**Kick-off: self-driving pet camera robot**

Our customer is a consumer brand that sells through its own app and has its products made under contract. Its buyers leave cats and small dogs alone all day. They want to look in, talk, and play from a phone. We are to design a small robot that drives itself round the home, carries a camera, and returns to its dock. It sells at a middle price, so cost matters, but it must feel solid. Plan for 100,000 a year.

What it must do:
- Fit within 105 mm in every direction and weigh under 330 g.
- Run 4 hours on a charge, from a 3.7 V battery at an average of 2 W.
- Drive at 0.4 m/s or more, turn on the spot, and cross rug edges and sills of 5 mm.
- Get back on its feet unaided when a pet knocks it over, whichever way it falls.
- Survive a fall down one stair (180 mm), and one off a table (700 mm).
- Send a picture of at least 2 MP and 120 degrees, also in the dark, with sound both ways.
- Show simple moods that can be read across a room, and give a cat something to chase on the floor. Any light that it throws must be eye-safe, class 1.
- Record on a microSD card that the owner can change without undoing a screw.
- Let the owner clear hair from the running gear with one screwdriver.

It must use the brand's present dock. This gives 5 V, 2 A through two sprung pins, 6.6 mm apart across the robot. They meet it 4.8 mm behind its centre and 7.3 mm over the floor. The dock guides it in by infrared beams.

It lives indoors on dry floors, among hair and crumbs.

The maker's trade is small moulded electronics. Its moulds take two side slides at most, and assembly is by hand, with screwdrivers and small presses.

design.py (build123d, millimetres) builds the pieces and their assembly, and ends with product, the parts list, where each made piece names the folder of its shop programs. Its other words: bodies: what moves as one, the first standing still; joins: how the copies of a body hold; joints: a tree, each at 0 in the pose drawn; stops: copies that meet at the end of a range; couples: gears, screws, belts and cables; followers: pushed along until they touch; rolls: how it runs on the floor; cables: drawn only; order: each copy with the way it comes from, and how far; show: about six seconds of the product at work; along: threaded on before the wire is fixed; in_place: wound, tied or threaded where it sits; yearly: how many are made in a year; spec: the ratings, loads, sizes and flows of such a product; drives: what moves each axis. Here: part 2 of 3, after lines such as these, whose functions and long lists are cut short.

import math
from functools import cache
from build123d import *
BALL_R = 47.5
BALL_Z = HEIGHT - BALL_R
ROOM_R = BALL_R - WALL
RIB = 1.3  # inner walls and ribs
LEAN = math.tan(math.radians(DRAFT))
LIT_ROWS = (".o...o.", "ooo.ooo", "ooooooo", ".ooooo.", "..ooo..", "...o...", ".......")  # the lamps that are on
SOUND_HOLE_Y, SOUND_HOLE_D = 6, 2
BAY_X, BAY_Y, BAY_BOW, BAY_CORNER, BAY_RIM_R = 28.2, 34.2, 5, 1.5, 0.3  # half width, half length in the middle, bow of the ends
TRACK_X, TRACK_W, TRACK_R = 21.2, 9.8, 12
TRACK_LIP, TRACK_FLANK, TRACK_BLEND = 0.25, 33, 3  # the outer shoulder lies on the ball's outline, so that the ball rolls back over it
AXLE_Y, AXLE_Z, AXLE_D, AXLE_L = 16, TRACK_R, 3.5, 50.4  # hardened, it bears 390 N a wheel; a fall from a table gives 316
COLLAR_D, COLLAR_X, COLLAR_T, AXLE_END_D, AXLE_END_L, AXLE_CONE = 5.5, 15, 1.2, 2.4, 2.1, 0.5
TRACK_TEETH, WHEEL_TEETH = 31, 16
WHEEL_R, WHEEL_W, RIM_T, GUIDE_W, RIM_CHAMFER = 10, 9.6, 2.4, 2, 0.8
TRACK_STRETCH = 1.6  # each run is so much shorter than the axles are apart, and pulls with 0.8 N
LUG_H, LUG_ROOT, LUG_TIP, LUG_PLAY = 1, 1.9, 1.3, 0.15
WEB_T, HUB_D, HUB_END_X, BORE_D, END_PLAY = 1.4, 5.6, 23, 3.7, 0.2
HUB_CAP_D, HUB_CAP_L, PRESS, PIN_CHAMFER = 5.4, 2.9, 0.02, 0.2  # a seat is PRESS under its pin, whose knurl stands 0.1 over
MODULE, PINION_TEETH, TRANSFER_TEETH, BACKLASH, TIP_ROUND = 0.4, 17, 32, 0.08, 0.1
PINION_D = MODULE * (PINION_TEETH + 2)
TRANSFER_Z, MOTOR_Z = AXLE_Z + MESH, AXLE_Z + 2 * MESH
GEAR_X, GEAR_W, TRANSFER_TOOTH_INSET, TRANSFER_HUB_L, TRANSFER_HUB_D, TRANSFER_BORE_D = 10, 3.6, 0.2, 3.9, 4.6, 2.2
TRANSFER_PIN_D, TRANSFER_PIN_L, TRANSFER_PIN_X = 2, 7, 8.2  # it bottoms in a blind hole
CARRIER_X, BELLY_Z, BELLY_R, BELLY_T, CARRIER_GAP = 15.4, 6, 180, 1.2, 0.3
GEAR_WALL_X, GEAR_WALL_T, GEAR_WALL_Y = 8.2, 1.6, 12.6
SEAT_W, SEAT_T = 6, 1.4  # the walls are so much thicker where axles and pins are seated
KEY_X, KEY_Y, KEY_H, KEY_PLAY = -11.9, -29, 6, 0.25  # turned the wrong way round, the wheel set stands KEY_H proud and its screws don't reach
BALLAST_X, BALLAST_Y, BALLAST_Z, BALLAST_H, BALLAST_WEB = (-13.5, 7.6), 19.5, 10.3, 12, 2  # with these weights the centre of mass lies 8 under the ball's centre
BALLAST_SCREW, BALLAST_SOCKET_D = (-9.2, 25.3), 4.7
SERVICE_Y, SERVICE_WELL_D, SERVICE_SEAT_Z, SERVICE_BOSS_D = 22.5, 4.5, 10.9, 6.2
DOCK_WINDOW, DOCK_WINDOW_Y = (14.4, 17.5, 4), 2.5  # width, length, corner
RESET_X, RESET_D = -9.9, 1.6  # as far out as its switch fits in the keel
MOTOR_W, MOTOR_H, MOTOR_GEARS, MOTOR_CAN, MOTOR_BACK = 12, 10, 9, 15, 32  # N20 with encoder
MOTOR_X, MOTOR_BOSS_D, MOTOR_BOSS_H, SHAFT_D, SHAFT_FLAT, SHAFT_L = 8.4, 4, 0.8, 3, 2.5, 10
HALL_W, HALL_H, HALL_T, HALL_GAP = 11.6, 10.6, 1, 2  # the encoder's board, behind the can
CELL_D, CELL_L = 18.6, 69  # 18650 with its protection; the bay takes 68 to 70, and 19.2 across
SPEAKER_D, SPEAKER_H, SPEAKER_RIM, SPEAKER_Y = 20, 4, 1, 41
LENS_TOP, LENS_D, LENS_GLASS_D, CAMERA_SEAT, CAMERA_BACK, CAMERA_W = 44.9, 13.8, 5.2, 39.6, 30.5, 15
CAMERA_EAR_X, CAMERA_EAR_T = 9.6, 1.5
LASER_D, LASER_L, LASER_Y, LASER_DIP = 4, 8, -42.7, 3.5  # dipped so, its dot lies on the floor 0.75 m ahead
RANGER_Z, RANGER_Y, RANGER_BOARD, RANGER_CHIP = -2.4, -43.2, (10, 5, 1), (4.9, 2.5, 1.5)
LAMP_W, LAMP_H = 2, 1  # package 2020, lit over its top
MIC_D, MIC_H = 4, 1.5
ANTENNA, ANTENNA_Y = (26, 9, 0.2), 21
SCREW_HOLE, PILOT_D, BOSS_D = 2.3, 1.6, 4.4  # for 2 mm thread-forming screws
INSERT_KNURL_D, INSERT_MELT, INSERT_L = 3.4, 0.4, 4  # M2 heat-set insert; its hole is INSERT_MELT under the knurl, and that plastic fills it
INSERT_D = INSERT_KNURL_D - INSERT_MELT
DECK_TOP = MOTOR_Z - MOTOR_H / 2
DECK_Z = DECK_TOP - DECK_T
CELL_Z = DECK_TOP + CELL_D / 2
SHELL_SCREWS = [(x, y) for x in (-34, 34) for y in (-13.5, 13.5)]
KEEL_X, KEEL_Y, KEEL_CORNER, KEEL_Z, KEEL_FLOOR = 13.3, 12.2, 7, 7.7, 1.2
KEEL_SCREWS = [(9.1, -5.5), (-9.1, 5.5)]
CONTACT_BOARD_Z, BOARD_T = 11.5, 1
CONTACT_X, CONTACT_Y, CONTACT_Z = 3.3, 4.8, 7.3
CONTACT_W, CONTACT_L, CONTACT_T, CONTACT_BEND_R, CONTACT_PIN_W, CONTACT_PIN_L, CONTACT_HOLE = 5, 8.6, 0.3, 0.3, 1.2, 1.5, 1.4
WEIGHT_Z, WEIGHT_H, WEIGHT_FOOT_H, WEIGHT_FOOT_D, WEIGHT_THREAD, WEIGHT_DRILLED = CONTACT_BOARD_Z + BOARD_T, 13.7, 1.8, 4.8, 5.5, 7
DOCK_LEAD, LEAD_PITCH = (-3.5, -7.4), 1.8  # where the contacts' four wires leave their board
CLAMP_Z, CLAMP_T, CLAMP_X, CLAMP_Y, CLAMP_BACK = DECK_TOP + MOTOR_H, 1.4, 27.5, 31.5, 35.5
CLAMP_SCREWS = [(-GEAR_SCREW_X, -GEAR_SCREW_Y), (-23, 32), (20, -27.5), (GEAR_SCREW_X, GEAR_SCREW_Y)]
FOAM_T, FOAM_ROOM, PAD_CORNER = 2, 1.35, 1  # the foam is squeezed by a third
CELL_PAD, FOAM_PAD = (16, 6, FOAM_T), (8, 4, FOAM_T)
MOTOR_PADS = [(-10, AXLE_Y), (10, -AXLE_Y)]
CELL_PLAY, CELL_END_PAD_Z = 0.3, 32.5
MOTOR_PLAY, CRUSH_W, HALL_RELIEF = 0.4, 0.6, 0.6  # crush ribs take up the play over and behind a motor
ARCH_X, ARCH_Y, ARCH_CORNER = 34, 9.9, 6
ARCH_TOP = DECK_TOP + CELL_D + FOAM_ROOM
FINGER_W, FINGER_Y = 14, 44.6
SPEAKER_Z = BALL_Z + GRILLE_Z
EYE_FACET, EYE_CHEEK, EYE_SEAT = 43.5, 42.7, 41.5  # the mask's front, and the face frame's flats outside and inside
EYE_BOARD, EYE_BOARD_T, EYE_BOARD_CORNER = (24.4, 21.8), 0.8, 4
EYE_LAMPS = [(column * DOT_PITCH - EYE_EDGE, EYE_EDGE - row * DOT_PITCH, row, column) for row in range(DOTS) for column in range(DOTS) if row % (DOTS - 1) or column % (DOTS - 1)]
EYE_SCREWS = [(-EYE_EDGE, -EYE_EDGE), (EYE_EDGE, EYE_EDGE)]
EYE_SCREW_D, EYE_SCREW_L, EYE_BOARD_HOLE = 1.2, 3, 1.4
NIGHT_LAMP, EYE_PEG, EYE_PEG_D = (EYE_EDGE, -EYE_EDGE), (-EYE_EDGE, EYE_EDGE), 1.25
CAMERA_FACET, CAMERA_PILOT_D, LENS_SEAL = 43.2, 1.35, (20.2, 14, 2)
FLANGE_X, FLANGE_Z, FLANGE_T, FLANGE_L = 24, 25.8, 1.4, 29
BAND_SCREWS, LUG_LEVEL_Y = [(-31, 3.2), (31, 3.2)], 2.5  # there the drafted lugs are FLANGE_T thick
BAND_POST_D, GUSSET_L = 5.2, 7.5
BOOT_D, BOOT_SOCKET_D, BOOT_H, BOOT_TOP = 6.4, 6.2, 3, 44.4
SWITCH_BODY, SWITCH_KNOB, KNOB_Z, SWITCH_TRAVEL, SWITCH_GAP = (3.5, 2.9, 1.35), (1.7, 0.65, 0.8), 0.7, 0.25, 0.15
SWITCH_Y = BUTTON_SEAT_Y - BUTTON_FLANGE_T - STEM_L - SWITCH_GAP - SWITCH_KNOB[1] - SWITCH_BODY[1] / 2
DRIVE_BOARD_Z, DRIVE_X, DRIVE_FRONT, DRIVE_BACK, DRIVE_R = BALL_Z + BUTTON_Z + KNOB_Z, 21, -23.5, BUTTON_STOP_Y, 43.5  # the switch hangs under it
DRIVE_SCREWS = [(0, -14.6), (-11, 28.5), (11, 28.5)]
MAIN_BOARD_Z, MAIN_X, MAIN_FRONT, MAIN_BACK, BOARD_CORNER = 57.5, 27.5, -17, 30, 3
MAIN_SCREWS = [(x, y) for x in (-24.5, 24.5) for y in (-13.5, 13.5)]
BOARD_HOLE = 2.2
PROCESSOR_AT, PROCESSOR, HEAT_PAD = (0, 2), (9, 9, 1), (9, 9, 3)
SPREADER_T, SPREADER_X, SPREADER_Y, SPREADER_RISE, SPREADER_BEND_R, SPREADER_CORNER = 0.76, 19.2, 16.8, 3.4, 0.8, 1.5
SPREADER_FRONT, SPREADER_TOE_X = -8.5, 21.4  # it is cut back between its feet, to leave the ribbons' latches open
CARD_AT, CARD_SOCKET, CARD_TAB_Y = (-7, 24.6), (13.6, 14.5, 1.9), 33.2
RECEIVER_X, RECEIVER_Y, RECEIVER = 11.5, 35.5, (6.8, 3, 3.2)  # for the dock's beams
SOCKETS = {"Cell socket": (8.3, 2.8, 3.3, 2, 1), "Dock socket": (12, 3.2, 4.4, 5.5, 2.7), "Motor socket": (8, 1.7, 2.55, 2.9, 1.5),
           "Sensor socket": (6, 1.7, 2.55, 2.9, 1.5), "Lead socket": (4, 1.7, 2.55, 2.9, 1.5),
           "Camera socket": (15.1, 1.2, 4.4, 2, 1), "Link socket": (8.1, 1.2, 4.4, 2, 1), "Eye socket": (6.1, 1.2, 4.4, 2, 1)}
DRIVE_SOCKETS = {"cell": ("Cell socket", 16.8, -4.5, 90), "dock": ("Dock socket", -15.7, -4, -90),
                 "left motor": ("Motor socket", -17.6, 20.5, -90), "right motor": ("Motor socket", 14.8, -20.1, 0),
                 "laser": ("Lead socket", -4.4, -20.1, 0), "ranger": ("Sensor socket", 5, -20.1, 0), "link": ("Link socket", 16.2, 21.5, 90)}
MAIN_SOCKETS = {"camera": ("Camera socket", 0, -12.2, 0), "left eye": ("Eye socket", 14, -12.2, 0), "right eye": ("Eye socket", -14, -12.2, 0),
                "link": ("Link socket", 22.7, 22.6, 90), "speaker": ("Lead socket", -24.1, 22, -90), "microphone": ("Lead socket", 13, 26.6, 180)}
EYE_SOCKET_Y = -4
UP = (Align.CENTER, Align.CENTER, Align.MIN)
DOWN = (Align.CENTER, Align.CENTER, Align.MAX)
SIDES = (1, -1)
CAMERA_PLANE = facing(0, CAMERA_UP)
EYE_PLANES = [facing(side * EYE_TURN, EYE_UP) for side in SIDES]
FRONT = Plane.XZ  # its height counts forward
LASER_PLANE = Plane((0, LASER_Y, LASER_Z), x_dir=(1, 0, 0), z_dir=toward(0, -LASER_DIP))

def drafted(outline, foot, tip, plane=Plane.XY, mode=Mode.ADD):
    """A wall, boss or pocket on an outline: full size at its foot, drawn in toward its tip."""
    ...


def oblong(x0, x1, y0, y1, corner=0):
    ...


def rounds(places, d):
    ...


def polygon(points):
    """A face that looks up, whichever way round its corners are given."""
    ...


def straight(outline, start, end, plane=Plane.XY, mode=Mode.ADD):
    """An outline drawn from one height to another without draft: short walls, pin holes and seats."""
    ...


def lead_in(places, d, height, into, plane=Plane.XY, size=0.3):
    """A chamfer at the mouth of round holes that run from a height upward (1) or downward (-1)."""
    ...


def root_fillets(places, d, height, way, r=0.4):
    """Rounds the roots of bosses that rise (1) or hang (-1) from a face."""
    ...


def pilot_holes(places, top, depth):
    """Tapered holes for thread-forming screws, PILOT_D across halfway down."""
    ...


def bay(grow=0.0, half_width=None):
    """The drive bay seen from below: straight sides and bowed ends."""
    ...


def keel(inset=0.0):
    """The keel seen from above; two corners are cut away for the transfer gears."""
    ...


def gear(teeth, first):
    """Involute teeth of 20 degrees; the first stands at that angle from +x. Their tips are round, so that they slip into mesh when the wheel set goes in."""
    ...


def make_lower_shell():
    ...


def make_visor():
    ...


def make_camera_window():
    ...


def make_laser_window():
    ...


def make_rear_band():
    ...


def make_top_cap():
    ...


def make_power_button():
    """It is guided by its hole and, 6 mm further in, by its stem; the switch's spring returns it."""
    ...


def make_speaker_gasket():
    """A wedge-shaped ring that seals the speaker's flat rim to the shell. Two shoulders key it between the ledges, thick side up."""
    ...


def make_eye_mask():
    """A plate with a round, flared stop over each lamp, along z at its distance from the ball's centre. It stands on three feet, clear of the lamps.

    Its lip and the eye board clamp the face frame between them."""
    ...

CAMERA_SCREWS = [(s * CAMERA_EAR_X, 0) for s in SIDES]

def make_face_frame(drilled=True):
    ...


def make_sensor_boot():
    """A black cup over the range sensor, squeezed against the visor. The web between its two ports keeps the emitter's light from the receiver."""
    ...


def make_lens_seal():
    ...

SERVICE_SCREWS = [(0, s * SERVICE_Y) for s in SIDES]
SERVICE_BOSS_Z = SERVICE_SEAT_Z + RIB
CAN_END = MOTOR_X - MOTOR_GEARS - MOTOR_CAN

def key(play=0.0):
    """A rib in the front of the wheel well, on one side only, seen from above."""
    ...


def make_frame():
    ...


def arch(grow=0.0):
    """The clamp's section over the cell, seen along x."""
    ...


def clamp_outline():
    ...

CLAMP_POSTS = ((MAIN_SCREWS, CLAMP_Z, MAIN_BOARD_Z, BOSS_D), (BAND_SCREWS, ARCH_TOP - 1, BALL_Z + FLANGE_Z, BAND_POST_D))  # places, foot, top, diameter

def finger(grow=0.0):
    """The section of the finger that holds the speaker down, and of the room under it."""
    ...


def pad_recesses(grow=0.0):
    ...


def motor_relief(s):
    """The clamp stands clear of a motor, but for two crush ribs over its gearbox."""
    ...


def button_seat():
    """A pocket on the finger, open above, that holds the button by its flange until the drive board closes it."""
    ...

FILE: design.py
@cache
def clamp_room():
    """What lies under the clamp: the cell's arch, the room under the finger, the recesses over the motors and the cores of the tall posts."""
    with BuildPart() as room:
        straight(arch(), -ARCH_X - 1, ARCH_X + 1, Plane.YZ)
        straight(finger(), -FINGER_W, FINGER_W, Plane.YZ)
        straight(pad_recesses(), CLAMP_Z, CLAMP_Z + FOAM_ROOM)
        for s in SIDES:
            straight(motor_relief(s), CLAMP_Z, CLAMP_Z + MOTOR_PLAY)
        for places, foot, top, _ in CLAMP_POSTS:
            drafted(rounds(places, 2.6), foot, top - 6.5)
    return room.part


def make_clamp():
    with BuildPart() as clamp:
        straight(oblong(-ARCH_X, ARCH_X, -CLAMP_Y, FINGER_Y), CLAMP_Z, CLAMP_Z + CLAMP_T)
        straight(arch(CLAMP_T), -ARCH_X, ARCH_X, Plane.YZ)
        straight(finger(RIB), -FINGER_W / 2, FINGER_W / 2, Plane.YZ)
        drafted(clamp_outline(), CLAMP_Z, ARCH_TOP + 3, mode=Mode.INTERSECT)
        drafted(pad_recesses(RIB), CLAMP_Z + CLAMP_T, CLAMP_Z + FOAM_ROOM + RIB)
        add(button_seat())
        # Posts for the two boards and for the band; the band's have a gusset inward and one to the rear
        for x, y in BAND_SCREWS:
            drafted(oblong(x, x - math.copysign(GUSSET_L, x), y - 0.75, y + 0.75), ARCH_TOP, MAIN_BOARD_Z - 1)
            drafted(oblong(x - 0.8, x + 0.8, y, y + GUSSET_L), CLAMP_Z + CLAMP_T, MAIN_BOARD_Z + 2)
        for places, foot, top, d in ((DRIVE_SCREWS, CLAMP_Z, DRIVE_BOARD_Z, BOSS_D), *CLAMP_POSTS):
            root_d = d + 2 * LEAN * (top - foot)
            drafted(rounds(places, root_d), foot, top)
            if foot == CLAMP_Z:
                root_fillets(places, root_d, CLAMP_Z + CLAMP_T, 1)
            pilot_holes(places, top, 8)
        add(clamp_room(), mode=Mode.SUBTRACT)
        straight(rounds(CLAMP_SCREWS, SCREW_HOLE), CLAMP_Z, CLAMP_Z + CLAMP_T, mode=Mode.SUBTRACT)
    return clamp.part


def weight_outline():
    x, y = DOCK_LEAD
    with BuildSketch() as outline:
        add(keel(RIB + 0.45))
        add(oblong(-KEEL_X, x + 1.8, -KEEL_Y, y + 1.6), mode=Mode.SUBTRACT)  # way for the contacts' lead
        fillet(outline.vertices().filter_by(lambda v: v.X < x + 1.9 and v.Y < y + 1.7), 1)
    return outline.sketch


def make_keel_weight():
    with BuildPart() as weight:
        straight(weight_outline(), WEIGHT_FOOT_H, WEIGHT_H)
        straight(rounds(KEEL_SCREWS, WEIGHT_FOOT_D), 0, WEIGHT_FOOT_H)
        straight(rounds(KEEL_SCREWS, 2), 0, WEIGHT_THREAD, mode=Mode.SUBTRACT)  # M2
        straight(rounds(KEEL_SCREWS, PILOT_D), 0, WEIGHT_DRILLED, mode=Mode.SUBTRACT)
    return weight.part


def make_pad(size):
    length, width, thickness = size
    with BuildPart() as pad:
        straight(oblong(-length / 2, length / 2, -width / 2, width / 2, PAD_CORNER), 0, thickness)
    return pad.part


def make_charging_contact():
    """A channel with a pin on each leg; the dock's spring bears on its underside."""
    shoulder, half = CONTACT_BOARD_Z - CONTACT_Z, CONTACT_L / 2
    with BuildPart() as contact:
        with BuildSketch(Plane.YZ) as section:
            Rectangle(CONTACT_L, shoulder + CONTACT_PIN_L, align=(Align.CENTER, Align.MIN))
            fillet(section.vertices().group_by(Axis.Y)[0], CONTACT_BEND_R + CONTACT_T)
            add(oblong(CONTACT_T - half, half - CONTACT_T, CONTACT_T, 10, CONTACT_BEND_R), mode=Mode.SUBTRACT)
        extrude(amount=CONTACT_W / 2, both=True)
        for s in SIDES:
            straight(oblong(s * CONTACT_PIN_W / 2, s * CONTACT_W, -CONTACT_L, CONTACT_L), shoulder, shoulder + CONTACT_PIN_L, mode=Mode.SUBTRACT)
    return contact.part


# ---- Wheel set

def belly(grow=0.0, mode=Mode.INTERSECT):
    """The bow of the belly plate, a cylinder across the robot."""
    straight(rounds([(0, BELLY_Z + BELLY_R)], 2 * (BELLY_R - grow)), -20, 20, Plane.YZ, mode)


CARRIER_TOP = DECK_Z - 0.1


def dock_window():
    w, length, corner = DOCK_WINDOW
    return oblong(-w / 2, w / 2, DOCK_WINDOW_Y - length / 2, DOCK_WINDOW_Y + length / 2, corner)


@cache
def carrier_room():
    with BuildPart() as room:
        drafted(bay(-CARRIER_GAP - RIB, CARRIER_X - RIB), CARRIER_TOP, BELLY_Z)
        belly(BELLY_T)
    return room.part


def carrier_bores(s):
    """The holes that the slide on one side forms: diameter, y, z, the x at which each ends, and that of its chamfered mouth."""
    wall = CARRIER_X - (CARRIER_TOP - TRANSFER_Z) * LEAN
    return ((PINION_D + 0.6, s * AXLE_Y, AXLE_Z, s * (CARRIER_X - RIB - 0.3), None), (AXLE_D - PRESS, s * AXLE_Y, AXLE_Z, s * (GEAR_WALL_X - SEAT_T - 0.1), None),
            (TRANSFER_PIN_D - PRESS, s * AXLE_Y, TRANSFER_Z, s * TRANSFER_PIN_X, s * wall),
            (COLLAR_D + 0.3, -s * AXLE_Y, AXLE_Z, s * COLLAR_X, None), (AXLE_D - PRESS, -s * AXLE_Y, AXLE_Z, s * (CARRIER_X - RIB - SEAT_T - 0.3), s * COLLAR_X))


@cache
def key_slot():
    with BuildPart() as slot:
        drafted(key(KEY_PLAY + 0.05), CARRIER_TOP, DECK_Z - KEY_H - KEY_PLAY)
    return slot.part


BALLAST_SCREWS = [(s * BALLAST_SCREW[0], s * BALLAST_SCREW[1]) for s in SIDES]
BALLAST_TOP = BALLAST_Z + BALLAST_H


def make_wheel_carrier():
    with BuildPart() as carrier:
        drafted(bay(-CARRIER_GAP, CARRIER_X), CARRIER_TOP, BELLY_Z - 1)
        add(carrier_room(), mode=Mode.SUBTRACT)
        # Inner walls of the gear pockets, and bosses with sockets for the frame's
        for s in SIDES:
            drafted(oblong(s * GEAR_WALL_X, s * (GEAR_WALL_X + GEAR_WALL_T), s * GEAR_WALL_Y, s * (BAY_Y - 1.4)), BELLY_Z, CARRIER_TOP)
            drafted(oblong(s * (GEAR_WALL_X - SEAT_T), s * (GEAR_WALL_X + 0.5), s * (AXLE_Y - SEAT_W / 2), s * (AXLE_Y + SEAT_W / 2)), BELLY_Z, CARRIER_TOP)
            drafted(oblong(-s * (CARRIER_X - RIB - SEAT_T - 0.2), -s * (CARRIER_X - 0.7), s * (AXLE_Y - SEAT_W / 2), s * (AXLE_Y + SEAT_W / 2)), BELLY_Z, AXLE_Z + 4)
        drafted(rounds(SERVICE_SCREWS, SERVICE_BOSS_D + 2.6), BELLY_Z, SERVICE_BOSS_Z + 1)
        # Posts for the two weights, and the slot for the frame's key
        drafted(rounds(BALLAST_SCREWS, BOSS_D + 0.2), BELLY_Z, BALLAST_TOP - BALLAST_WEB)
        pilot_holes(BALLAST_SCREWS, BALLAST_TOP - BALLAST_WEB, 10)
        add(key_slot(), mode=Mode.SUBTRACT)
        belly()
        straight(rounds(SERVICE_SCREWS, SERVICE_BOSS_D + 0.15), SERVICE_BOSS_Z, SERVICE_BOSS_Z + 1, mode=Mode.SUBTRACT)
        lead_in(SERVICE_SCREWS, SERVICE_BOSS_D + 0.15, SERVICE_BOSS_Z + 1, -1)
        # Wells for the service screws
        drafted(rounds(SERVICE_SCREWS, SERVICE_WELL_D), BELLY_Z, SERVICE_SEAT_Z, mode=Mode.SUBTRACT)
        straight(rounds(SERVICE_SCREWS, SCREW_HOLE), SERVICE_SEAT_Z, SERVICE_BOSS_Z, mode=Mode.SUBTRACT)
        straight(dock_window(), BELLY_Z - 1, BELLY_Z + 3, mode=Mode.SUBTRACT)
        straight(rounds([(RESET_X, 0)], RESET_D), BELLY_Z - 1, BELLY_Z + 3, mode=Mode.SUBTRACT)
        for s in SIDES:
            for d, y, z, end, mouth in carrier_bores(s):
                straight(rounds([(y, z)], d), s * (CARRIER_X + 1), end, Plane.YZ, Mode.SUBTRACT)
                if mouth:
                    lead_in([(y, z)], d, mouth + 0.02 * s, -s, Plane.YZ)
    return carrier.part


def ballast_outline():
    """It fills an end of the carrier, round the service screw's boss."""
    (x0, x1), boss = BALLAST_X, SERVICE_BOSS_D / 2 + 1.6
    with BuildSketch() as outline:
        add(bay(-CARRIER_GAP - RIB - 0.5))
        add(oblong(x0, x1, BALLAST_Y, BAY_Y), mode=Mode.INTERSECT)
        add(oblong(-boss, x1 + 5, 0, SERVICE_Y + boss, 2.5), mode=Mode.SUBTRACT)
        fillet(outline.vertices().filter_by(lambda v: v.Y < BALLAST_Y + 0.1 or not x0 + 0.1 < v.X < x1 - 0.1), 1)
    return outline.sketch


def make_ballast():
    with BuildPart() as ballast:
        straight(ballast_outline(), 0, BALLAST_H)
        straight(rounds([BALLAST_SCREW], BALLAST_SOCKET_D), 0, BALLAST_H - BALLAST_WEB, mode=Mode.SUBTRACT)
        straight(rounds([BALLAST_SCREW], SCREW_HOLE), 0, BALLAST_H, mode=Mode.SUBTRACT)
    return ballast.part


def lug(play=0.0):
    """A track tooth's section at the top of a wheel; with play, the wheel's pocket for it."""
    root, tip = LUG_ROOT / 2 + play, LUG_TIP / 2 + play
    low = WHEEL_R - LUG_H - play
    return polygon([(-tip, low), (tip, low), (root, WHEEL_R), (root, WHEEL_R + 0.3), (-root, WHEEL_R + 0.3), (-root, WHEEL_R)])


@cache
def wheel():
    """What sprocket and idler share: a cup, open outward, with two rows of pockets beside a guide rib. z = 0 is the track's middle."""
    half, floor = WHEEL_W / 2, WEB_T - WHEEL_W / 2
    with BuildPart() as cup:
        Cylinder(WHEEL_R, WHEEL_W)
        chamfer(cup.edges().filter_by(GeomType.CIRCLE), RIM_CHAMFER)  # it leads the track on
        with BuildSketch(mode=Mode.PRIVATE) as pockets:
            with PolarLocations(0, WHEEL_TEETH):
                add(lug(LUG_PLAY))
        for s in SIDES:
            straight(pockets.sketch, s * GUIDE_W / 2, s * half, mode=Mode.SUBTRACT)
        drafted(rounds([(0, 0)], 2 * (WHEEL_R - RIM_T)), half, floor, mode=Mode.SUBTRACT)
        lead_in([(0, 0)], 2 * (WHEEL_R - RIM_T), half, -1)
        drafted(rounds([(0, 0)], HUB_D + 0.15), floor, HUB_END_X - TRACK_X)
        for turn in (0, 60, 120):
            drafted(oblong(RIM_T - WHEEL_R - 0.3, WHEEL_R - RIM_T + 0.3, -0.55, 0.55), floor, 1.5, Plane.XY.rotated((0, 0, turn)))
    return cup.part


def axle_bore(inner_end):
    straight(rounds([(0, 0)], BORE_D), inner_end, WHEEL_W, mode=Mode.SUBTRACT)
    lead_in([(0, 0)], BORE_D, inner_end, 1)


def make_sprocket():
    start = GEAR_X - TRACK_X
    with BuildPart() as sprocket:
        add(wheel())
        # A sleeve that closes the carrier's wall against hair, and the pinion behind it
        straight(rounds([(0, 0)], PINION_D + 0.04), start + GEAR_W + END_PLAY, -WHEEL_W / 2)
        straight(gear(PINION_TEETH, 90), start, start + GEAR_W + END_PLAY)
        axle_bore(start)
    return sprocket.part


def make_idler():
    with BuildPart() as idler:
        add(wheel())
        axle_bore(-WHEEL_W / 2)
    return idler.part


def axle_profile():
    """Radius and length from the idler's end: a thinner end for each hub cap, and a collar that stops on the carrier."""
    r, end, c, collar = AXLE_D / 2, AXLE_END_D / 2, PIN_CHAMFER, AXLE_L / 2 - COLLAR_X
    tip = [(0, 0), (end - c, 0), (end, c), (end, AXLE_END_L), (r, AXLE_END_L + AXLE_CONE)]
    return [*tip, (r, collar - COLLAR_T), (COLLAR_D / 2, collar - COLLAR_T), (COLLAR_D / 2, collar), (r, collar), *((x, AXLE_L - z) for x, z in tip[::-1])]


def transfer_pin_profile():
    r, c = TRANSFER_PIN_D / 2, PIN_CHAMFER
    return [(0, 0), (r - c, 0), (r, c), (r, TRANSFER_PIN_L - c), (r - c, TRANSFER_PIN_L), (0, TRANSFER_PIN_L)]


def make_pin(profile):
    """An axle, or the pin of a transfer gear; each is knurled where it is pressed in."""
    with BuildPart() as pin:
        with BuildSketch(Plane.XZ):
            Polygon(*profile, align=None)
        revolve(axis=Axis.Z)
    return pin.part


def make_hub_cap():
    """It is pressed on until its floor meets the axle's end, which sets the wheel's end play."""
    with BuildPart() as cap:
        Cylinder(HUB_CAP_D / 2, HUB_CAP_L, align=UP)
        fillet(cap.edges().group_by(Axis.Z)[-1], 0.6)
        Cylinder((AXLE_END_D - PRESS) / 2, AXLE_L / 2 - HUB_END_X - END_PLAY, align=UP, mode=Mode.SUBTRACT)
        lead_in([(0, 0)], AXLE_END_D - PRESS, 0, 1)
    return cap.part


def make_transfer_gear():
    with BuildPart() as transfer:
        straight(gear(TRANSFER_TEETH, 180 / TRANSFER_TEETH), TRANSFER_TOOTH_INSET, GEAR_W - TRANSFER_TOOTH_INSET)
        for start, end in ((0, 1.1), (GEAR_W - 1.1, GEAR_W)):
            straight(rounds([(0, 0)], 9.4), start, end, mode=Mode.SUBTRACT)
        Cylinder(TRANSFER_HUB_D / 2, TRANSFER_HUB_L, align=UP)
        Hole(TRANSFER_BORE_D / 2)
        lead_in([(0, 0)], TRANSFER_BORE_D, TRANSFER_HUB_L, -1)
    return transfer.part


def d_section(less=0.0):
    """The motor's 3 mm D shaft, its flat toward +y."""
    with BuildSketch() as outline:
        Circle((SHAFT_D - less) / 2)
        add(oblong(-SHAFT_D, SHAFT_D, SHAFT_FLAT - SHAFT_D / 2 - less / 2, SHAFT_D), mode=Mode.SUBTRACT)
    return outline.sketch


def make_motor_pinion():
    with BuildPart() as pinion:
        straight(gear(PINION_TEETH, -90), 0, GEAR_W)
        straight(d_section(0.03), 0, GEAR_W, mode=Mode.SUBTRACT)  # the flat drives it, and its gear case keeps it on
        lead_in([(0, 0)], SHAFT_D - 0.03, 0, 1)
    return pinion.part


def track_section():
    """The band's section: its radius on a wheel along y, its width along z."""
    edge, half = WHEEL_R + TRACK_LIP, TRACK_W / 2
    side = [(WHEEL_R, half), (edge, half), (TRACK_R, half - (TRACK_R - edge) / math.tan(math.radians(TRACK_FLANK)))]
    with BuildSketch(Plane.YZ) as section:
        Polygon(*((r, -z) for r, z in side), *side[::-1], align=None)
        fillet(section.vertices().group_by(Axis.X)[-1], TRACK_BLEND)
    return section.sketch


def make_track():
    """An endless band about z with two rows of teeth inside, of 50 Shore A. It is drawn 2.5% shorter than it lies on its wheels."""
    # Such a band is best cured as a round ring; here it is cured as it lies. So it is thin and soft: it pulls toward that position with 1.9 mN m,
    # which the friction of its train outweighs at rest and the speed control evens out under way
    half, reach, section = TRACK_W / 2, AXLE_Y - TRACK_STRETCH / 2, track_section()
    # The teeth are evenly spaced on the line that keeps its length in bending; the first stands at the sprocket's end
    neutral = section.face().center().Y
    quarter, teeth = math.pi / 2 * neutral, []
    for k in range(-(TRACK_TEETH // 2), TRACK_TEETH // 2 + 1):
        along = abs(k) * 4 * (quarter + reach) / TRACK_TEETH
        on_run = min(max(along - quarter, 0), 2 * reach)
        teeth.append(Location((reach - on_run, 0), math.copysign(math.degrees((along - on_run) / neutral), k) - 90))
    with BuildPart() as track:
        for turn in (Rot(0, 0, 0), Rot(0, 0, 180)):
            start = turn * Pos(reach, 0) * section
            extrude(start, amount=2 * reach, dir=(turn * Pos(-1, 0)).position)
            revolve(start, Axis((turn * Pos(reach, 0)).position, (0, 0, -1)), 180)
        with BuildSketch(mode=Mode.PRIVATE) as lugs:
            with Locations(*teeth):
                add(lug())
        for s in SIDES:
            straight(lugs.sketch, s * (GUIDE_W / 2 + 0.25), s * (half - 0.3))
    return track.part


# ---- Boards and what lies on them

CONTACT_PINS = [(s * CONTACT_X, CONTACT_Y + t * (CONTACT_L - CONTACT_T) / 2) for s in SIDES for t in SIDES]


def board(outline, thickness, holes):
    with BuildPart() as plate:
        straight(outline, 0, thickness)
        for places, d in holes:
            straight(rounds(places, d), 0, thickness, mode=Mode.SUBTRACT)
    return plate.part


def drive_outline():
    with BuildSketch() as outline:
        add(oblong(-DRIVE_X, DRIVE_X, DRIVE_FRONT, DRIVE_BACK, 1))
        Circle(DRIVE_R, mode=Mode.INTERSECT)
    return outline.sketch


def main_outline():
    x, half = CARD_AT[0], CARD_SOCKET[0] / 2 + 1.9
    with BuildSketch() as outline:
        add(oblong(-MAIN_X, MAIN_X, MAIN_FRONT, MAIN_BACK, BOARD_CORNER))
        add(oblong(x - half, x + half, 0, CARD_TAB_Y))
        fillet(outline.vertices().filter_by(lambda v: abs(v.X - x) < half + 0.1 and v.Y > 0), 1.2)
    return outline.sketch


def eye_outline():
    w, h = EYE_BOARD
    return oblong(-w / 2, w / 2, -h / 2, h / 2, EYE_BOARD_CORNER)


def contact_outline():
    return keel(RIB + 0.3)


def make_drive_board():
    return board(drive_outline(), BOARD_T, [(DRIVE_SCREWS, BOARD_HOLE)])


def make_main_board():
    return board(main_outline(), BOARD_T, [(MAIN_SCREWS, BOARD_HOLE)])


def make_eye_board():
    return board(eye_outline(), EYE_BOARD_T, [([*EYE_SCREWS, EYE_PEG], EYE_BOARD_HOLE)])


def make_contact_board():
    """Its parts face the floor, so it lies turned over about y."""
    turned = lambda places: [(-x, y) for x, y in places]
    return board(contact_outline().mirror(Plane.YZ), BOARD_T, [(turned(KEEL_SCREWS), BOARD_HOLE), (CONTACT_PINS, CONTACT_HOLE)])


def make_heat_spreader():
    """A hat section that bridges the main board and shares its screws."""
    t, r, top = SPREADER_T, SPREADER_BEND_R, SPREADER_RISE
    with BuildPart() as spreader:
        with BuildSketch(Plane.XZ) as section:
            Polygon((0, top), (SPREADER_X, top), (SPREADER_X, 0), (MAIN_X, 0), (MAIN_X, t), (SPREADER_X + t, t), (SPREADER_X + t, top + t), (0, top + t), align=None)
            for x, z, radius in ((SPREADER_X, top, r), (SPREADER_X + t, t, r), (SPREADER_X, 0, r + t), (SPREADER_X + t, top + t, r + t)):
                fillet(section.vertices().sort_by_distance((x, z))[0], radius)
            mirror(about=Plane.YZ)
        extrude(amount=SPREADER_Y, both=True)
        fillet(spreader.edges().filter_by(Axis.Z).filter_by(lambda e: abs(e.center().X) > MAIN_X - 0.1), SPREADER_CORNER)
        straight(oblong(-SPREADER_TOE_X, SPREADER_TOE_X, -2 * SPREADER_Y, SPREADER_FRONT), 0, top + t, mode=Mode.SUBTRACT)
        straight(rounds(MAIN_SCREWS, SCREW_HOLE), 0, t, mode=Mode.SUBTRACT)
    return spreader.part


def make_microphone_boot():
    """A soft cup, open below, with a sound hole in its roof."""
    with BuildPart() as boot:
        Cylinder(BOOT_D / 2, BOOT_H, align=UP)
        Cylinder(0.94 * MIC_D / 2, BOOT_H - 1, align=UP, mode=Mode.SUBTRACT)
        Hole(SOUND_HOLE_D / 2)
    return boot.part



def make_motor():
    end = -MOTOR_GEARS - MOTOR_CAN
    with BuildPart() as motor:
        Box(MOTOR_W, MOTOR_H, 1.5, align=DOWN)  # the gearbox's two plates, their posts and a middle gear
        with Locations((0, 0, 1 - MOTOR_GEARS)):
            Box(MOTOR_W, MOTOR_H, 1, align=DOWN)
        straight(rounds([(s * (MOTOR_W / 2 - 1.1), s * (1.1 - MOTOR_H / 2)) for s in SIDES], 2), -0.5, 0.5 - MOTOR_GEARS)
        straight(rounds([(-1.8, -1.8)], 5.8), 0.8 - MOTOR_GEARS, 4 - MOTOR_GEARS)
        Cylinder(MOTOR_BOSS_D / 2, MOTOR_BOSS_H, align=UP)
        Cylinder(SHAFT_D / 2 + 0.03, 4, mode=Mode.SUBTRACT)
        with BuildSketch(Plane.XY.offset(-MOTOR_GEARS)):
            Circle(MOTOR_W / 2)
            Rectangle(MOTOR_W + 1, MOTOR_H, mode=Mode.INTERSECT)
        extrude(amount=-MOTOR_CAN)
        with Locations((0, 0, end)):
            Cylinder(2.5, 1, align=DOWN)  # rear bearing
        with Locations((-4, 0, end), (4, 0, end)):
            Box(0.4, 1.8, 3, align=DOWN)  # terminals
        with Locations((0, 0, end - HALL_GAP)):
            Box(HALL_W, HALL_H, HALL_T, align=DOWN)
            Cylinder(0.5, 4, align=DOWN)
        with Locations((0, 0, -MOTOR_BACK)):
            Cylinder(3.8, 3, align=UP)  # magnet ring
    return motor.part


def make_motor_shaft():
    with BuildPart() as shaft:
        straight(rounds([(0, 0)], SHAFT_D), -4.5, MOTOR_BOSS_H + 0.2)
        straight(d_section(), 0, SHAFT_L)
        straight(rounds([(0, 0)], 7.6), -4.5, -1.7)  # the gearbox's last gear
    return shaft.part


def make_cell():
    with BuildPart() as cell:
        Cylinder(CELL_D / 2, CELL_L)
        fillet(cell.edges().filter_by(GeomType.CIRCLE), 0.8)
    return cell.part


def make_speaker():
    """Its rim's front lies on z = 0, and the sound goes to +z."""
    r = SPEAKER_D / 2
    with BuildPart() as speaker:
        with BuildSketch(Plane.XZ):
            Polygon((0, -SPEAKER_H), (5, -SPEAKER_H), (5, -2.5), (7.5, -2.5), (8, -SPEAKER_RIM), (r, -SPEAKER_RIM), (r, 0), (r - 1.6, 0), (r - 1.6, -0.3), (3.6, -1.2), (2, -0.5), (0, -0.3), align=None)
        revolve(axis=Axis.Z)
        with Locations((0, -6.2, -2.5)):
            Box(3.8, 1.7, 0.7, align=DOWN)  # terminals
    return speaker.part


def make_camera():
    """Lens barrel and holder along z, at their distances from the ball's centre."""
    r, glass = LENS_D / 2, LENS_GLASS_D / 2
    with BuildPart() as camera:
        with BuildSketch(Plane.XZ):
            Polygon((0, CAMERA_SEAT), (6, CAMERA_SEAT), (6, LENS_TOP - 3.2), (r, LENS_TOP - 3.2), (r, LENS_TOP), (r - 0.9, LENS_TOP), (r - 1.2, LENS_TOP - 0.3),
                    (3.7, LENS_TOP - 0.3), (3.5, LENS_TOP - 0.6), (glass, LENS_TOP - 0.6), (glass, LENS_TOP - 1.5), (0, LENS_TOP - 1.5), align=None)
        revolve(axis=Axis.Z)
        with BuildSketch(Plane.XY.offset(CAMERA_SEAT)):
            SlotCenterToCenter(2 * CAMERA_EAR_X, 4)
            with Locations(*CAMERA_SCREWS):
                Circle(0.95, mode=Mode.SUBTRACT)
        extrude(amount=-CAMERA_EAR_T)
        straight(rounds([(0, 0)], 13.6), CAMERA_SEAT, CAMERA_SEAT - 3)
        straight(oblong(-7, 7, -7, 7, 1), CAMERA_SEAT - 3, CAMERA_BACK + 1)  # filter switcher
    return camera.part


def make_camera_lens():
    with BuildPart() as lens:
        straight(rounds([(0, 0)], LENS_GLASS_D), LENS_TOP - 1.5, LENS_TOP + 1)
        with Locations((0, 0, LENS_TOP - 5)):
            Sphere(5.2, rotation=(90, 0, 0), mode=Mode.INTERSECT)
    return lens.part


def make_camera_sensor():
    with BuildPart() as sensor:
        straight(oblong(-CAMERA_W / 2, CAMERA_W / 2, -CAMERA_W / 2, CAMERA_W / 2, 1), CAMERA_BACK, CAMERA_BACK + 1)
        straight(oblong(-7, 7, -1, 3), CAMERA_BACK, CAMERA_BACK - 1.2)  # the ribbon's socket
    return sensor.part


def make_laser():
    with BuildPart() as laser:
        Cylinder(LASER_D / 2, LASER_L, align=DOWN)
        chamfer(laser.edges().filter_by(GeomType.CIRCLE), 0.2)
        Cylinder(0.9, 0.3, align=DOWN, mode=Mode.SUBTRACT)
    return laser.part


def make_range_sensor():
    with BuildPart() as sensor:
        Box(*RANGER_BOARD, align=DOWN)
        Box(*RANGER_CHIP, align=UP)
    return sensor.part


def make_lamp():
    with BuildPart() as lamp:
        Box(LAMP_W, LAMP_W, LAMP_H, align=UP)
    return lamp.part


def make_microphone():
    with BuildPart() as capsule:
        Cylinder(MIC_D / 2, MIC_H, align=DOWN)
        fillet(capsule.edges().group_by(Axis.Z)[-1], 0.25)
        straight(rounds([(-0.85, 0), (0.85, 0)], 0.9), -MIC_H, -MIC_H - 0.2)  # solder pads
    return capsule.part

def make_antenna():
    """A foil, as it sticks to the cap's inside."""
    with BuildPart() as foil:
        Sphere(ROOM_R)
        Sphere(ROOM_R - ANTENNA[2], mode=Mode.SUBTRACT)
        straight(oblong(-ANTENNA[0] / 2, ANTENNA[0] / 2, ANTENNA_Y - ANTENNA[1] / 2, ANTENNA_Y + ANTENNA[1] / 2), 0, BALL_R, mode=Mode.INTERSECT)
    return foil.part


def make_beam_receiver():
    """It looks toward +y, through the rear band."""
    with BuildPart() as receiver:
        Box(*RECEIVER, align=UP)
    return receiver.part


def make_processor():
    with BuildPart() as chip:
        Box(*PROCESSOR, align=UP)
    return chip.part


def make_socket(kind):
    """A side-entry socket, the mouth toward -y."""
    # Its keyed plug, or its ribbon's latch, is drawn in one with it
    w, behind, before, h, lead = SOCKETS[kind]
    with BuildPart() as socket:
        straight(oblong(-w / 2, w / 2, 0.8 - before, behind), 0, h)
        straight(oblong(0.6 - w / 2, w / 2 - 0.6, -before, 0), 0.3, h - 0.3)
        straight(oblong(-w / 4, w / 4, -before, 0), h - 0.3, h)  # key
    return socket.part


def make_card_socket():
    """Its hinged lid opens upward, so that the card is changed with only the cap off."""
    # The lid is drawn shut, in one with the base, and the card slides in under it
    with BuildPart() as socket:
        Box(*CARD_SOCKET, align=UP)
        straight(oblong(-5.5, 5.5, -6.25, 8), 0.62, 1.58, mode=Mode.SUBTRACT)  # microSD, 11 x 15 x 1; the contacts press on it
    return socket.part


def make_memory_card():
    with BuildPart() as card:
        straight(polygon([(-5.5, -6.25), (4.2, -6.25), (4.2, -1), (5.5, 0.3), (5.5, 8.75), (-5.5, 8.75)]), 0.6, 1.6)
    return card.part


def make_power_switch():
    w, d, h = SWITCH_KNOB
    with BuildPart() as switch:
        Box(*SWITCH_BODY, align=UP)
        straight(oblong(-w / 2 - 0.05, w / 2 + 0.05, SWITCH_BODY[1] / 2 - 1 - SWITCH_TRAVEL, 3), KNOB_Z - h / 2 - 0.05, KNOB_Z + h / 2 + 0.05, mode=Mode.SUBTRACT)
    return switch.part


def make_switch_knob():
    w, d, h = SWITCH_KNOB
    with BuildPart() as knob:
        straight(oblong(-w / 2, w / 2, SWITCH_BODY[1] / 2 - 1, SWITCH_BODY[1] / 2 + d), KNOB_Z - h / 2, KNOB_Z + h / 2)
    return knob.part


def make_screw(d, length, pointed=True):
    """A pan head with a cross recess; the shank points to -z."""
    head, high = (1.9 * d, 0.83 * d) if pointed else (2 * d, 0.8 * d)
    point, tip = (0.8 * d, 0.1 * d) if pointed else (0.12 * d, 0.38 * d)
    with BuildPart() as screw:
        with BuildSketch(Plane.XZ):
            Polygon((0, -length), (tip, -length), (d / 2, point - length), (d / 2, 0), (head / 2, 0), (head / 2, 0.55 * high), (head / 3, high), (0, high), align=None)
        revolve(axis=Axis.Z)
        with Locations((0, 0, high)):
            for turn in (0, 90):
                Box(d, 0.22 * d, 0.55 * high, rotation=(0, 0, turn), align=DOWN, mode=Mode.SUBTRACT)
    return screw.part


def make_insert():
    # It is drawn at its root, without the knurl that lies in the melted plastic
    with BuildPart() as insert:
        Cylinder(INSERT_D / 2, INSERT_L, align=DOWN)
        Hole(1)
    return insert.part


# ---- Where things stand

BALL = Pos(0, 0, BALL_Z)
TURNS = [Rot(0, 0, 0), Rot(0, 0, 180)]  # the left side, then the right
OVER = Rot(0, 180, 0)
CAMERA, LASER = BALL * CAMERA_PLANE.location, BALL * LASER_PLANE.location
EYES = [BALL * plane.offset(EYE_SEAT - EYE_BOARD_T).location for plane in EYE_PLANES]
EYE_SOCKETS = [eye * Pos(0, EYE_SOCKET_Y) * Rot(180, 0, 0) for eye in EYES]
DRIVE_TOP, MAIN_TOP = DRIVE_BOARD_Z + BOARD_T, MAIN_BOARD_Z + BOARD_T
SPEAKER = Plane((0, SPEAKER_Y, SPEAKER_Z), x_dir=(0, 0, 1), z_dir=(0, 1, 0)).location
TAPPING_SCREWS = ((SHELL_SCREWS, DECK_TOP), (CLAMP_SCREWS, CLAMP_Z + CLAMP_T), (DRIVE_SCREWS, DRIVE_TOP), (MAIN_SCREWS, MAIN_TOP + SPREADER_T), (BAND_SCREWS, BALL_Z + FLANGE_Z + 2 * FLANGE_T),
                  (BALLAST_SCREWS, BALLAST_TOP))
SWITCH = Pos(0, SWITCH_Y, DRIVE_BOARD_Z) * OVER
SOCKET_AT = {(name, top): Pos(x, y, top) * Rot(0, 0, turn) for table, top in ((DRIVE_SOCKETS, DRIVE_TOP), (MAIN_SOCKETS, MAIN_TOP)) for name, (_, x, y, turn) in table.items()}


def across(x, y, z):
    """On an axis along +x for the left side, and along -x for the right."""
    return [turn * Pos(x, y, z) * Plane.YZ.location for turn in TURNS]


def lamps(lit):
    return [eye * Pos(x, y, EYE_BOARD_T) for eye in EYES for x, y, row, column in EYE_LAMPS if (LIT_ROWS[row][column] == "o") == lit]


def sockets(kind):
    places = [SOCKET_AT[name, top] for table, top in ((DRIVE_SOCKETS, DRIVE_TOP), (MAIN_SOCKETS, MAIN_TOP)) for name, entry in table.items() if entry[0] == kind]
    socket = make_socket(kind)
    return [place * socket for place in places + EYE_SOCKETS * (kind == "Eye socket")]


def copies(places, piece):
    return [place * piece for place in places]


def standing(places, z):
    return [Pos(x, y, z) for x, y in places]


if __name__ == "__main__":
    lamp = make_lamp()
    assembly = Compound(children=[
        BALL * make_lower_shell(),  # Lower shell-1
        BALL * make_visor(),  # Visor-1
        BALL * make_rear_band(),  # Rear band-1
        BALL * make_top_cap(),  # Top cap-1
        BALL * make_camera_window(),  # Camera window-1
        BALL * make_laser_window(),  # Laser window-1
        BALL * make_power_button(),  # Power button-1
        BALL * make_face_frame(),  # Face frame-1
        Pos(0, 0, 0) * make_frame(),  # Frame-1
        Pos(0, 0, 0) * make_clamp(),  # Clamp-1
        Pos(0, 0, 0) * make_wheel_carrier(),  # Wheel carrier-1
        *copies(across(TRACK_X, 0, AXLE_Z), make_track()),  # Track
        *copies(across(TRACK_X, AXLE_Y, AXLE_Z), make_sprocket()),  # Sprocket
        *copies([place * Rot(0, 0, 180 / WHEEL_TEETH) for place in across(TRACK_X, -AXLE_Y, AXLE_Z)], make_idler()),  # Idler
        *copies(across(-AXLE_L / 2, AXLE_Y, AXLE_Z), make_pin(axle_profile())),  # Axle
        *copies([place for y in (AXLE_Y, -AXLE_Y) for place in across(HUB_END_X + END_PLAY, y, AXLE_Z)], make_hub_cap()),  # Hub cap
        *copies(across(GEAR_X, AXLE_Y, TRANSFER_Z), make_transfer_gear()),  # Transfer gear
        *copies(across(TRANSFER_PIN_X, AXLE_Y, TRANSFER_Z), make_pin(transfer_pin_profile())),  # Transfer pin
        *copies(across(MOTOR_X, AXLE_Y, MOTOR_Z), make_motor()),  # Motor
        *copies(across(MOTOR_X, AXLE_Y, MOTOR_Z), make_motor_shaft()),  # Motor shaft
        *copies(across(GEAR_X, AXLE_Y, MOTOR_Z), make_motor_pinion()),  # Motor pinion
        *copies([place * OVER for place in standing(SERVICE_SCREWS, SERVICE_BOSS_Z)], make_insert()),  # Insert
        *copies([place * OVER for place in standing(SERVICE_SCREWS, SERVICE_SEAT_Z) + standing(KEEL_SCREWS, CONTACT_BOARD_Z - RIB)], make_screw(2, 6, False)),  # Machine screw
        Pos(0, 0, WEIGHT_Z) * OVER * make_contact_board(),  # Contact board-1
        *copies([Pos(s * CONTACT_X, CONTACT_Y, CONTACT_Z) for s in SIDES], make_charging_contact()),  # Charging contact
        Pos(0, 0, WEIGHT_Z) * make_keel_weight(),  # Keel weight-1
        *copies([turn * Pos(0, 0, BALLAST_Z) for turn in TURNS], make_ballast()),  # Ballast
        Pos(0, 0, CELL_Z) * Plane.YZ.location * make_cell(),  # Cell-1
        Pos(0, 0, ARCH_TOP - FOAM_T) * make_pad(CELL_PAD),  # Cell pad-1
        *copies(standing(MOTOR_PADS, CLAMP_Z + FOAM_ROOM - FOAM_T) + across(CELL_L / 2, 0, CELL_END_PAD_Z), make_pad(FOAM_PAD)),  # Foam pad
        SPEAKER * make_speaker(),  # Speaker-1
        BALL * make_speaker_gasket(),  # Speaker gasket-1
        Pos(0, 0, DRIVE_BOARD_Z) * make_drive_board(),  # Drive board-1
        *copies(standing([(s * RECEIVER_X, RECEIVER_Y) for s in SIDES], DRIVE_TOP), make_beam_receiver()),  # Beam receiver
        SWITCH * make_power_switch(),  # Power switch-1
        SWITCH * make_switch_knob(),  # Switch knob-1
        Pos(0, 0, MAIN_BOARD_Z) * make_main_board(),  # Main board-1
        Pos(*PROCESSOR_AT, MAIN_TOP) * make_processor(),  # Processor-1
        Pos(*PROCESSOR_AT, MAIN_TOP + SPREADER_RISE - HEAT_PAD[2]) * make_pad(HEAT_PAD),  # Heat pad-1
        Pos(0, 0, MAIN_TOP) * make_heat_spreader(),  # Heat spreader-1
        Pos(*CARD_AT, MAIN_TOP) * make_card_socket(),  # Card socket-1
        Pos(*CARD_AT, MAIN_TOP) * make_memory_card(),  # Memory card-1
        *sockets("Cell socket"),  # Cell socket
        *sockets("Dock socket"),  # Dock socket
        *sockets("Motor socket"),  # Motor socket
        *sockets("Sensor socket"),  # Sensor socket
        *sockets("Lead socket"),  # Lead socket
        *sockets("Camera socket"),  # Camera socket
        *sockets("Link socket"),  # Link socket
        *sockets("Eye socket"),  # Eye socket
        CAMERA * make_camera(),  # Camera-1
        CAMERA * make_camera_lens(),  # Camera lens-1
        CAMERA * make_camera_sensor(),  # Camera sensor-1
        CAMERA * Pos(0, 0, CAMERA_FACET) * make_lens_seal(),  # Lens seal-1
        LASER * make_laser(),  # Laser-1
        Pos(0, RANGER_Y, BALL_Z + RANGER_Z) * FRONT.location * make_range_sensor(),  # Range sensor-1
        BALL * make_sensor_boot(),  # Sensor boot-1
        *copies([BALL * plane.location for plane in EYE_PLANES], make_eye_mask()),  # Eye mask
        *copies(EYES, make_eye_board()),  # Eye board
        *copies(lamps(True), lamp),  # Lit LED
        *copies(lamps(False), lamp),  # Unlit LED
        *copies([eye * Pos(*NIGHT_LAMP, EYE_BOARD_T) for eye in EYES], lamp),  # Infrared emitter
        Pos(0, SOUND_HOLE_Y, BALL_Z + BOOT_TOP - BOOT_H) * make_microphone_boot(),  # Microphone boot-1
        Pos(0, SOUND_HOLE_Y, BALL_Z + BOOT_TOP - 1) * make_microphone(),  # Microphone-1
        BALL * make_antenna(),  # Antenna-1
        *copies([place for places, z in TAPPING_SCREWS for place in standing(places, z)], make_screw(2, 8)),  # Tapping screw
        *copies([CAMERA * place * OVER for place in standing(CAMERA_SCREWS, CAMERA_SEAT - CAMERA_EAR_T)], make_screw(1.7, 5)),  # Camera screw
        *copies([eye * place * OVER for eye in EYES for place in standing(EYE_SCREWS, 0)], make_screw(EYE_SCREW_D, EYE_SCREW_L, False)),  # Eye screw
    ])


# ---- The product

def numbered(name, first, last=None):
    return [f"{name}-{k}" for k in range(first, (last or first) + 1)]


def step(put, way=None, travel=30):
    put = [put] if isinstance(put, str) else put
    return {"put": put, "from": list(way), "travel": travel} if way else {"put": put}


def group(name, *steps):
    return {"group": name, "steps": list(steps)}


def made(folder, material, finish, **more):
    return {"folder": folder, "material": material, "finish": finish, **more}


def bought(name, material, finish, grams):
    return {"bought": name, "material": material, "finish": finish, "grams": grams}


def lead(d, finish, *points):
    return {"d": d, "finish": finish, "through": [["frame", list(at), list(way)] for at, way in points]}


def on(place, point, way):
    """A point and a direction of a placed piece."""
    at = (place * Pos(*point)).position
    return tuple(at), tuple((place * Pos(*(Vector(point) + Vector(way)))).position - at)


def into(name, top, aside=0.0, way=1):
    """The mouth of a socket on the drive board or the main board, going in (1) or coming out (-1)."""
    _, _, before, _, height = SOCKETS[(DRIVE_SOCKETS if top == DRIVE_TOP else MAIN_SOCKETS)[name][0]]
    return on(SOCKET_AT[name, top], (aside, -before, height), (0, way, 0))


def cell_wire(finish, way):
    end = into("cell", DRIVE_TOP, 1.5 * way)
    y = end[0][1]
    return lead(1.2, finish, ((CELL_L / 2, y + 2, CELL_Z + 4.5), (1, 0, 0)), ((40, y + 1, CELL_Z + 10), (0, 0, 1)), ((34, *end[0][1:]), (-1, 0, 0)), end)


def dock_wire(finish, u, v, way):
    """From the contact board up past the weight, along the deck beside the cell, and up beside the cell's end stop."""
    x, y, end = DOCK_LEAD[0] + u * LEAD_PITCH / 2, DOCK_LEAD[1] + v * LEAD_PITCH / 2, into("dock", DRIVE_TOP, way)
    lane, z = -7.2 + 0.55 * v, DECK_TOP + 1.15 + 0.55 * u
    return lead(1, finish, ((x, y, WEIGHT_Z), (0, 0, 1)), ((x, y, DECK_TOP - 3), (0, 0, 1)), ((-9, lane, z), (-1, 0, 0)), ((-33, lane, z), (-1, 0, 0)),
                ((0.55 * u - 39, lane, 34), (0, 0, 1)), ((0.55 * u - 39, lane, 44), (0, 0, 1)), ((-30, *end[0][1:]), (1, 0, 0)), end)


def ribbon(kind, finish, points):
    """A flat cable, drawn by its two outer cores; points gives its way at a distance from its middle."""
    half = (SOCKETS[kind][0] - 3.6) / 2
    return [lead(0.3, finish, *points(s * half)) for s in SIDES]


def motor_lead(s, name, *over):
    """From the edge of the encoder's board, away from its magnet ring, up round the clamp's edge, and by the points over it into its socket."""
    x, y, lane = CAN_END - HALL_GAP - HALL_T, AXLE_Y + HALL_W / 2 - 0.5, AXLE_Y + 7.5
    return lead(1.8, "black plastic", ((s * x, s * y, MOTOR_Z), (-s, 0.8 * s, 0)), ((-s * 24, s * lane, MOTOR_Z), (-s, 0, 0)), ((-s * 31, s * y, 40), (0, -0.1 * s, 1)), *over, into(name, DRIVE_TOP))


def face_loop(s):
    """A hairpin on the clamp, which lets the face stand 50 mm off."""
    return (((s * 9, -27, 41.5), (s, 0.5, 0)), ((s * 20, -23.5, 40.5), (s, 0, 0)), ((s * 23.8, -24.3, 44), (0, -0.3, 1)), ((s * 20, -25.5, 47.5), (-s, -0.2, 0)),
            ((s * 10, -28, 48), (-s, -0.1, 0.2)), ((s * 5.8, -26.5, 50.4), (-0.7 * s, 0.8, 0.5)))


def eye_ribbon(k, name, u):
    """Up from the eye, and in a fold under the cap down to its socket, so that it is plugged with the face 40 mm off."""
    end = into(name, MAIN_TOP, u)
    x, start = end[0][0], on(EYE_SOCKETS[k], (u, -SOCKETS["Eye socket"][2], 1), (0, -1, 0))
    return (start, on(EYE_SOCKETS[k], (u, -14, 2), (0, -1, 0.15)), ((x, -17, 75), (0, 1, 0.1)), ((x, -8, 75), (0, 1, 0)), ((x, -4.5, 71.5), (0, 0, -1)), ((x, -8, 68), (0, -1, -0.1)),
            ((x, -17, 66.5), (0, -1, -0.2)), ((x, -21, 62.5), (0, 0, -1)), end)


def eye_steps(k):
    out, lit, unlit = tuple(EYE_PLANES[k].z_dir), len(lamps(True)) // 2, len(lamps(False)) // 2
    parts = numbered("Lit LED", k * lit + 1, k * lit + lit) + numbered("Unlit LED", k * unlit + 1, k * unlit + unlit) + numbered("Infrared emitter", k + 1)
    return parts, [group(f"eye {k + 1}", step(f"Eye board-{k + 1}"), step(parts, out, 5), step(f"Eye socket-{k + 3}", -Vector(out), 5)),
                   step(f"Eye mask-{k + 1}", out, 8), step(f"@eye {k + 1}", -Vector(out), 25), step(numbered("Eye screw", 2 * k + 1, 2 * k + 2), -Vector(out), 8)]


X, Y, Z = Vector(1, 0, 0), Vector(0, 1, 0), Vector(0, 0, 1)
LOOK = CAMERA_PLANE.z_dir
ON_DRIVE_BOARD = ["Cell socket-1", "Dock socket-1", "Motor socket-1", "Motor socket-2", "Lead socket-1", "Sensor socket-1", "Link socket-1",
                  "Beam receiver-1", "Beam receiver-2"]
ON_MAIN_BOARD = ["Processor-1", "Card socket-1", "Camera socket-1", "Eye socket-1", "Eye socket-2", "Link socket-2", "Lead socket-2", "Lead socket-3"]
TRAINS = (("left", 1, 1), ("right", 2, -1))  # side, number of its copies, sign
GEAR_MOTOR = "micro metal gear motor N20, brushed, high-power winding, 3.7 V, 30:1, 620 rpm, 12 mN m at 0.4 A, 1 A at stall, Hall encoder"
CAMERA_UNIT = "camera module 3 MP, 2304 x 1296, 137 degrees, infrared-cut switcher, MIPI, 3.3 V 0.3 W"
POWER_SWITCH = "side-push tactile switch 3.5 x 2.9, 1.6 N, 12 V 50 mA"
EYE_LAMP = "LED 2020, 2 x 2 x 1, top view, white, diffused, surface mount, 2.8 V 20 mA"

product = {
    "name": "Ball-shaped pet camera robot on tracks",
    "yearly": 100000,
    "pieces": {
        "Lower shell": made("lower_shell", "PC-ABS", "white plastic"),
        "Visor": made("visor", "PC", "#282828 clear"),  # smoke-tinted; it passes the eyes' light and infrared
        "Rear band": made("rear_band", "PC", "black plastic"),  # black that passes infrared
        "Top cap": made("top_cap", "PC-ABS", "white plastic"),
        "Camera window": made("camera_window", "acrylic", "clear"),
        "Laser window": made("laser_window", "acrylic", "clear"),
        "Power button": made("power_button", "PC-ABS", "white plastic"),
        "Face frame": made("face_frame", "ABS", "#0a0a0a plastic"),
        "Eye mask": made("eye_mask", "PA6", "#0a0a0a plastic"),
        "Frame": made("frame", "PC-ABS", "black plastic"),
        "Clamp": made("clamp", "PC-ABS", "dark grey plastic"),
        "Wheel carrier": made("wheel_carrier", "PC-ABS", "white plastic"),
        "Track": made("track", "rubber NR", "black rubber"),
        "Sprocket": made("sprocket", "acetal (POM)", "white plastic"),
        "Idler": made("idler", "acetal (POM)", "white plastic"),
        "Hub cap": made("hub_cap", "acetal (POM)", "white plastic"),
        "Axle": made("axle", "stainless steel 420", "stainless steel"),
        "Transfer pin": made("transfer_pin", "stainless steel 304", "stainless steel"),
        "Transfer gear": made("transfer_gear", "PA6", "#e8e0c8 plastic"),
        "Motor pinion": made("motor_pinion", "acetal (POM)", "white plastic"),
        "Keel weight": made("keel_weight", "sintered steel", "blackened steel", threads=[{"male": False, "d": 2, "pitch": 0.4, "from": [x, y, 0], "to": [x, y, WEIGHT_THREAD]} for x, y in KEEL_SCREWS]),
        "Ballast": made("ballast", "sintered steel", "blackened steel"),
        "Charging contact": made("charging_contact", "brass C260", "gold"),
        "Heat spreader": made("heat_spreader", "aluminium 5052-H32", "black"),  # anodised, so that it radiates to the cap
        "Heat pad": made("heat_pad", "silicone", "#7fa8c8 rubber"),  # a filled grade that conducts heat
        "Cell pad": made("cell_pad", "foam", "black foam"),
        "Foam pad": made("foam_pad", "foam", "black foam"),
        "Speaker gasket": made("speaker_gasket", "rubber EPDM", "black rubber"),
        "Lens seal": made("lens_seal", "foam", "black foam"),
        "Microphone boot": made("microphone_boot", "silicone", "black rubber"),
        "Sensor boot": made("sensor_boot", "silicone", "#0a0a0a rubber"),
        "Drive board": made("drive_board", "FR4", "green"),
        "Main board": made("main_board", "FR4", "green"),
        "Eye board": made("eye_board", "FR4", "black"),
        "Contact board": made("contact_board", "FR4", "black"),
        "Motor": bought(GEAR_MOTOR, "steel", "zinc steel", 10.5),
        "Motor shaft": bought(GEAR_MOTOR, "steel", "steel", 1.5),
        "Cell": bought("lithium-ion cell 18650, 3.7 V, 2450 mAh, with protection board, thermistor and lead", "steel", "#24282e plastic", 48),
        "Speaker": bought("micro speaker 20 mm round, film cone, 8 ohm, 0.5 W", "zinc steel", "black", 2.5),
        "Camera": bought(CAMERA_UNIT, "PC", "#2c3834 plastic", 4),
        "Camera lens": bought(CAMERA_UNIT, "glass", "#4a4660 plastic", 0.1),
        "Camera sensor": bought(CAMERA_UNIT, "FR4", "black", 0.8),
        "Laser": bought("laser module 4 x 8, 650 nm, class 1, 3 V 20 mA", "brass", "#3c4668 paint", 0.5),
        "Range sensor": bought("time-of-flight range sensor module, 940 nm, I2C, 3.3 V 20 mA", "FR4", "black", 0.2),
        "Beam receiver": bought("infrared receiver module 6.8 x 3 x 3.2, side view, surface mount, 3.3 V, tuned to the dock's beams", "epoxy", "black plastic", 0.1),
        "Lit LED": bought(EYE_LAMP, "epoxy", "#ffffff plastic", 0.01),
        "Unlit LED": bought(EYE_LAMP, "epoxy", "#222222 plastic", 0.01),
        "Infrared emitter": bought("infrared LED 2020, 2 x 2 x 1, top view, 940 nm, surface mount, 1.3 V 100 mA", "epoxy", "black plastic", 0.01),
        "Microphone": bought("electret microphone 4 mm round with lead, -42 dB", "aluminium", "aluminium", 0.05),
        "Antenna": bought("adhesive foil antenna 2.4 and 5 GHz, 26 x 9", "PET", "black", 0.1),
        "Processor": bought("camera processor with memory, QFN-64, 0.9 W", "epoxy", "black plastic", 0.25),
        "Card socket": bought("microSD socket with hinged lid, surface mount", "stainless steel", "steel", 0.4),
        "Memory card": bought("microSD card 32 GB", "epoxy", "black plastic", 0.25),
        "Power switch": bought(POWER_SWITCH, "PA6", "steel", 0.03),
        "Switch knob": bought(POWER_SWITCH, "PA6", "black plastic", 0.005),
        "Cell socket": bought("connector Pico-Lock 1.5 mm, 3 ways, 3 A, side entry, with plug", "PA6", "black plastic", 0.3),
        "Dock socket": bought("connector JST PH, 4 ways, 2 A, side entry, with plug", "PA6", "white plastic", 0.7),
        "Motor socket": bought("connector JST SH, 6 ways, 1 A, side entry, with plug", "PA6", "#e8e0c8 plastic", 0.15),
        "Sensor socket": bought("connector JST SH, 4 ways, 1 A, side entry, with plug", "PA6", "#e8e0c8 plastic", 0.1),
        "Lead socket": bought("connector JST SH, 2 ways, 1 A, side entry, with plug", "PA6", "#e8e0c8 plastic", 0.08),
        "Camera socket": bought("flat-cable connector 0.5 mm, 24 ways", "PA6", "#d8c8a0 plastic", 0.3),
        "Link socket": bought("flat-cable connector 0.5 mm, 10 ways, 0.5 A a way", "PA6", "#d8c8a0 plastic", 0.15),
        "Eye socket": bought("flat-cable connector 0.5 mm, 6 ways", "PA6", "#d8c8a0 plastic", 0.1),
        "Insert": {"bought": f"INSERT M2x{INSERT_L}"},
        "Machine screw": {"bought": "ISO7045 M2x6"},  # bought with a nylon locking patch, which the name leaves out
        "Tapping screw": {"bought": "TAPPING 2x8"},
        "Camera screw": {"bought": "TAPPING 1.7x5", "finish": "blackened steel"},
        "Eye screw": {**bought(f"thread-forming screw for plastics {EYE_SCREW_D} x {EYE_SCREW_L}, pan head, blunt end", "steel", "blackened steel", 0.07),
                      "threads": [{"male": True, "d": EYE_SCREW_D, "pitch": -0.4, "from": [0, 0, 0], "to": [0, 0, -EYE_SCREW_L]}]},
    },
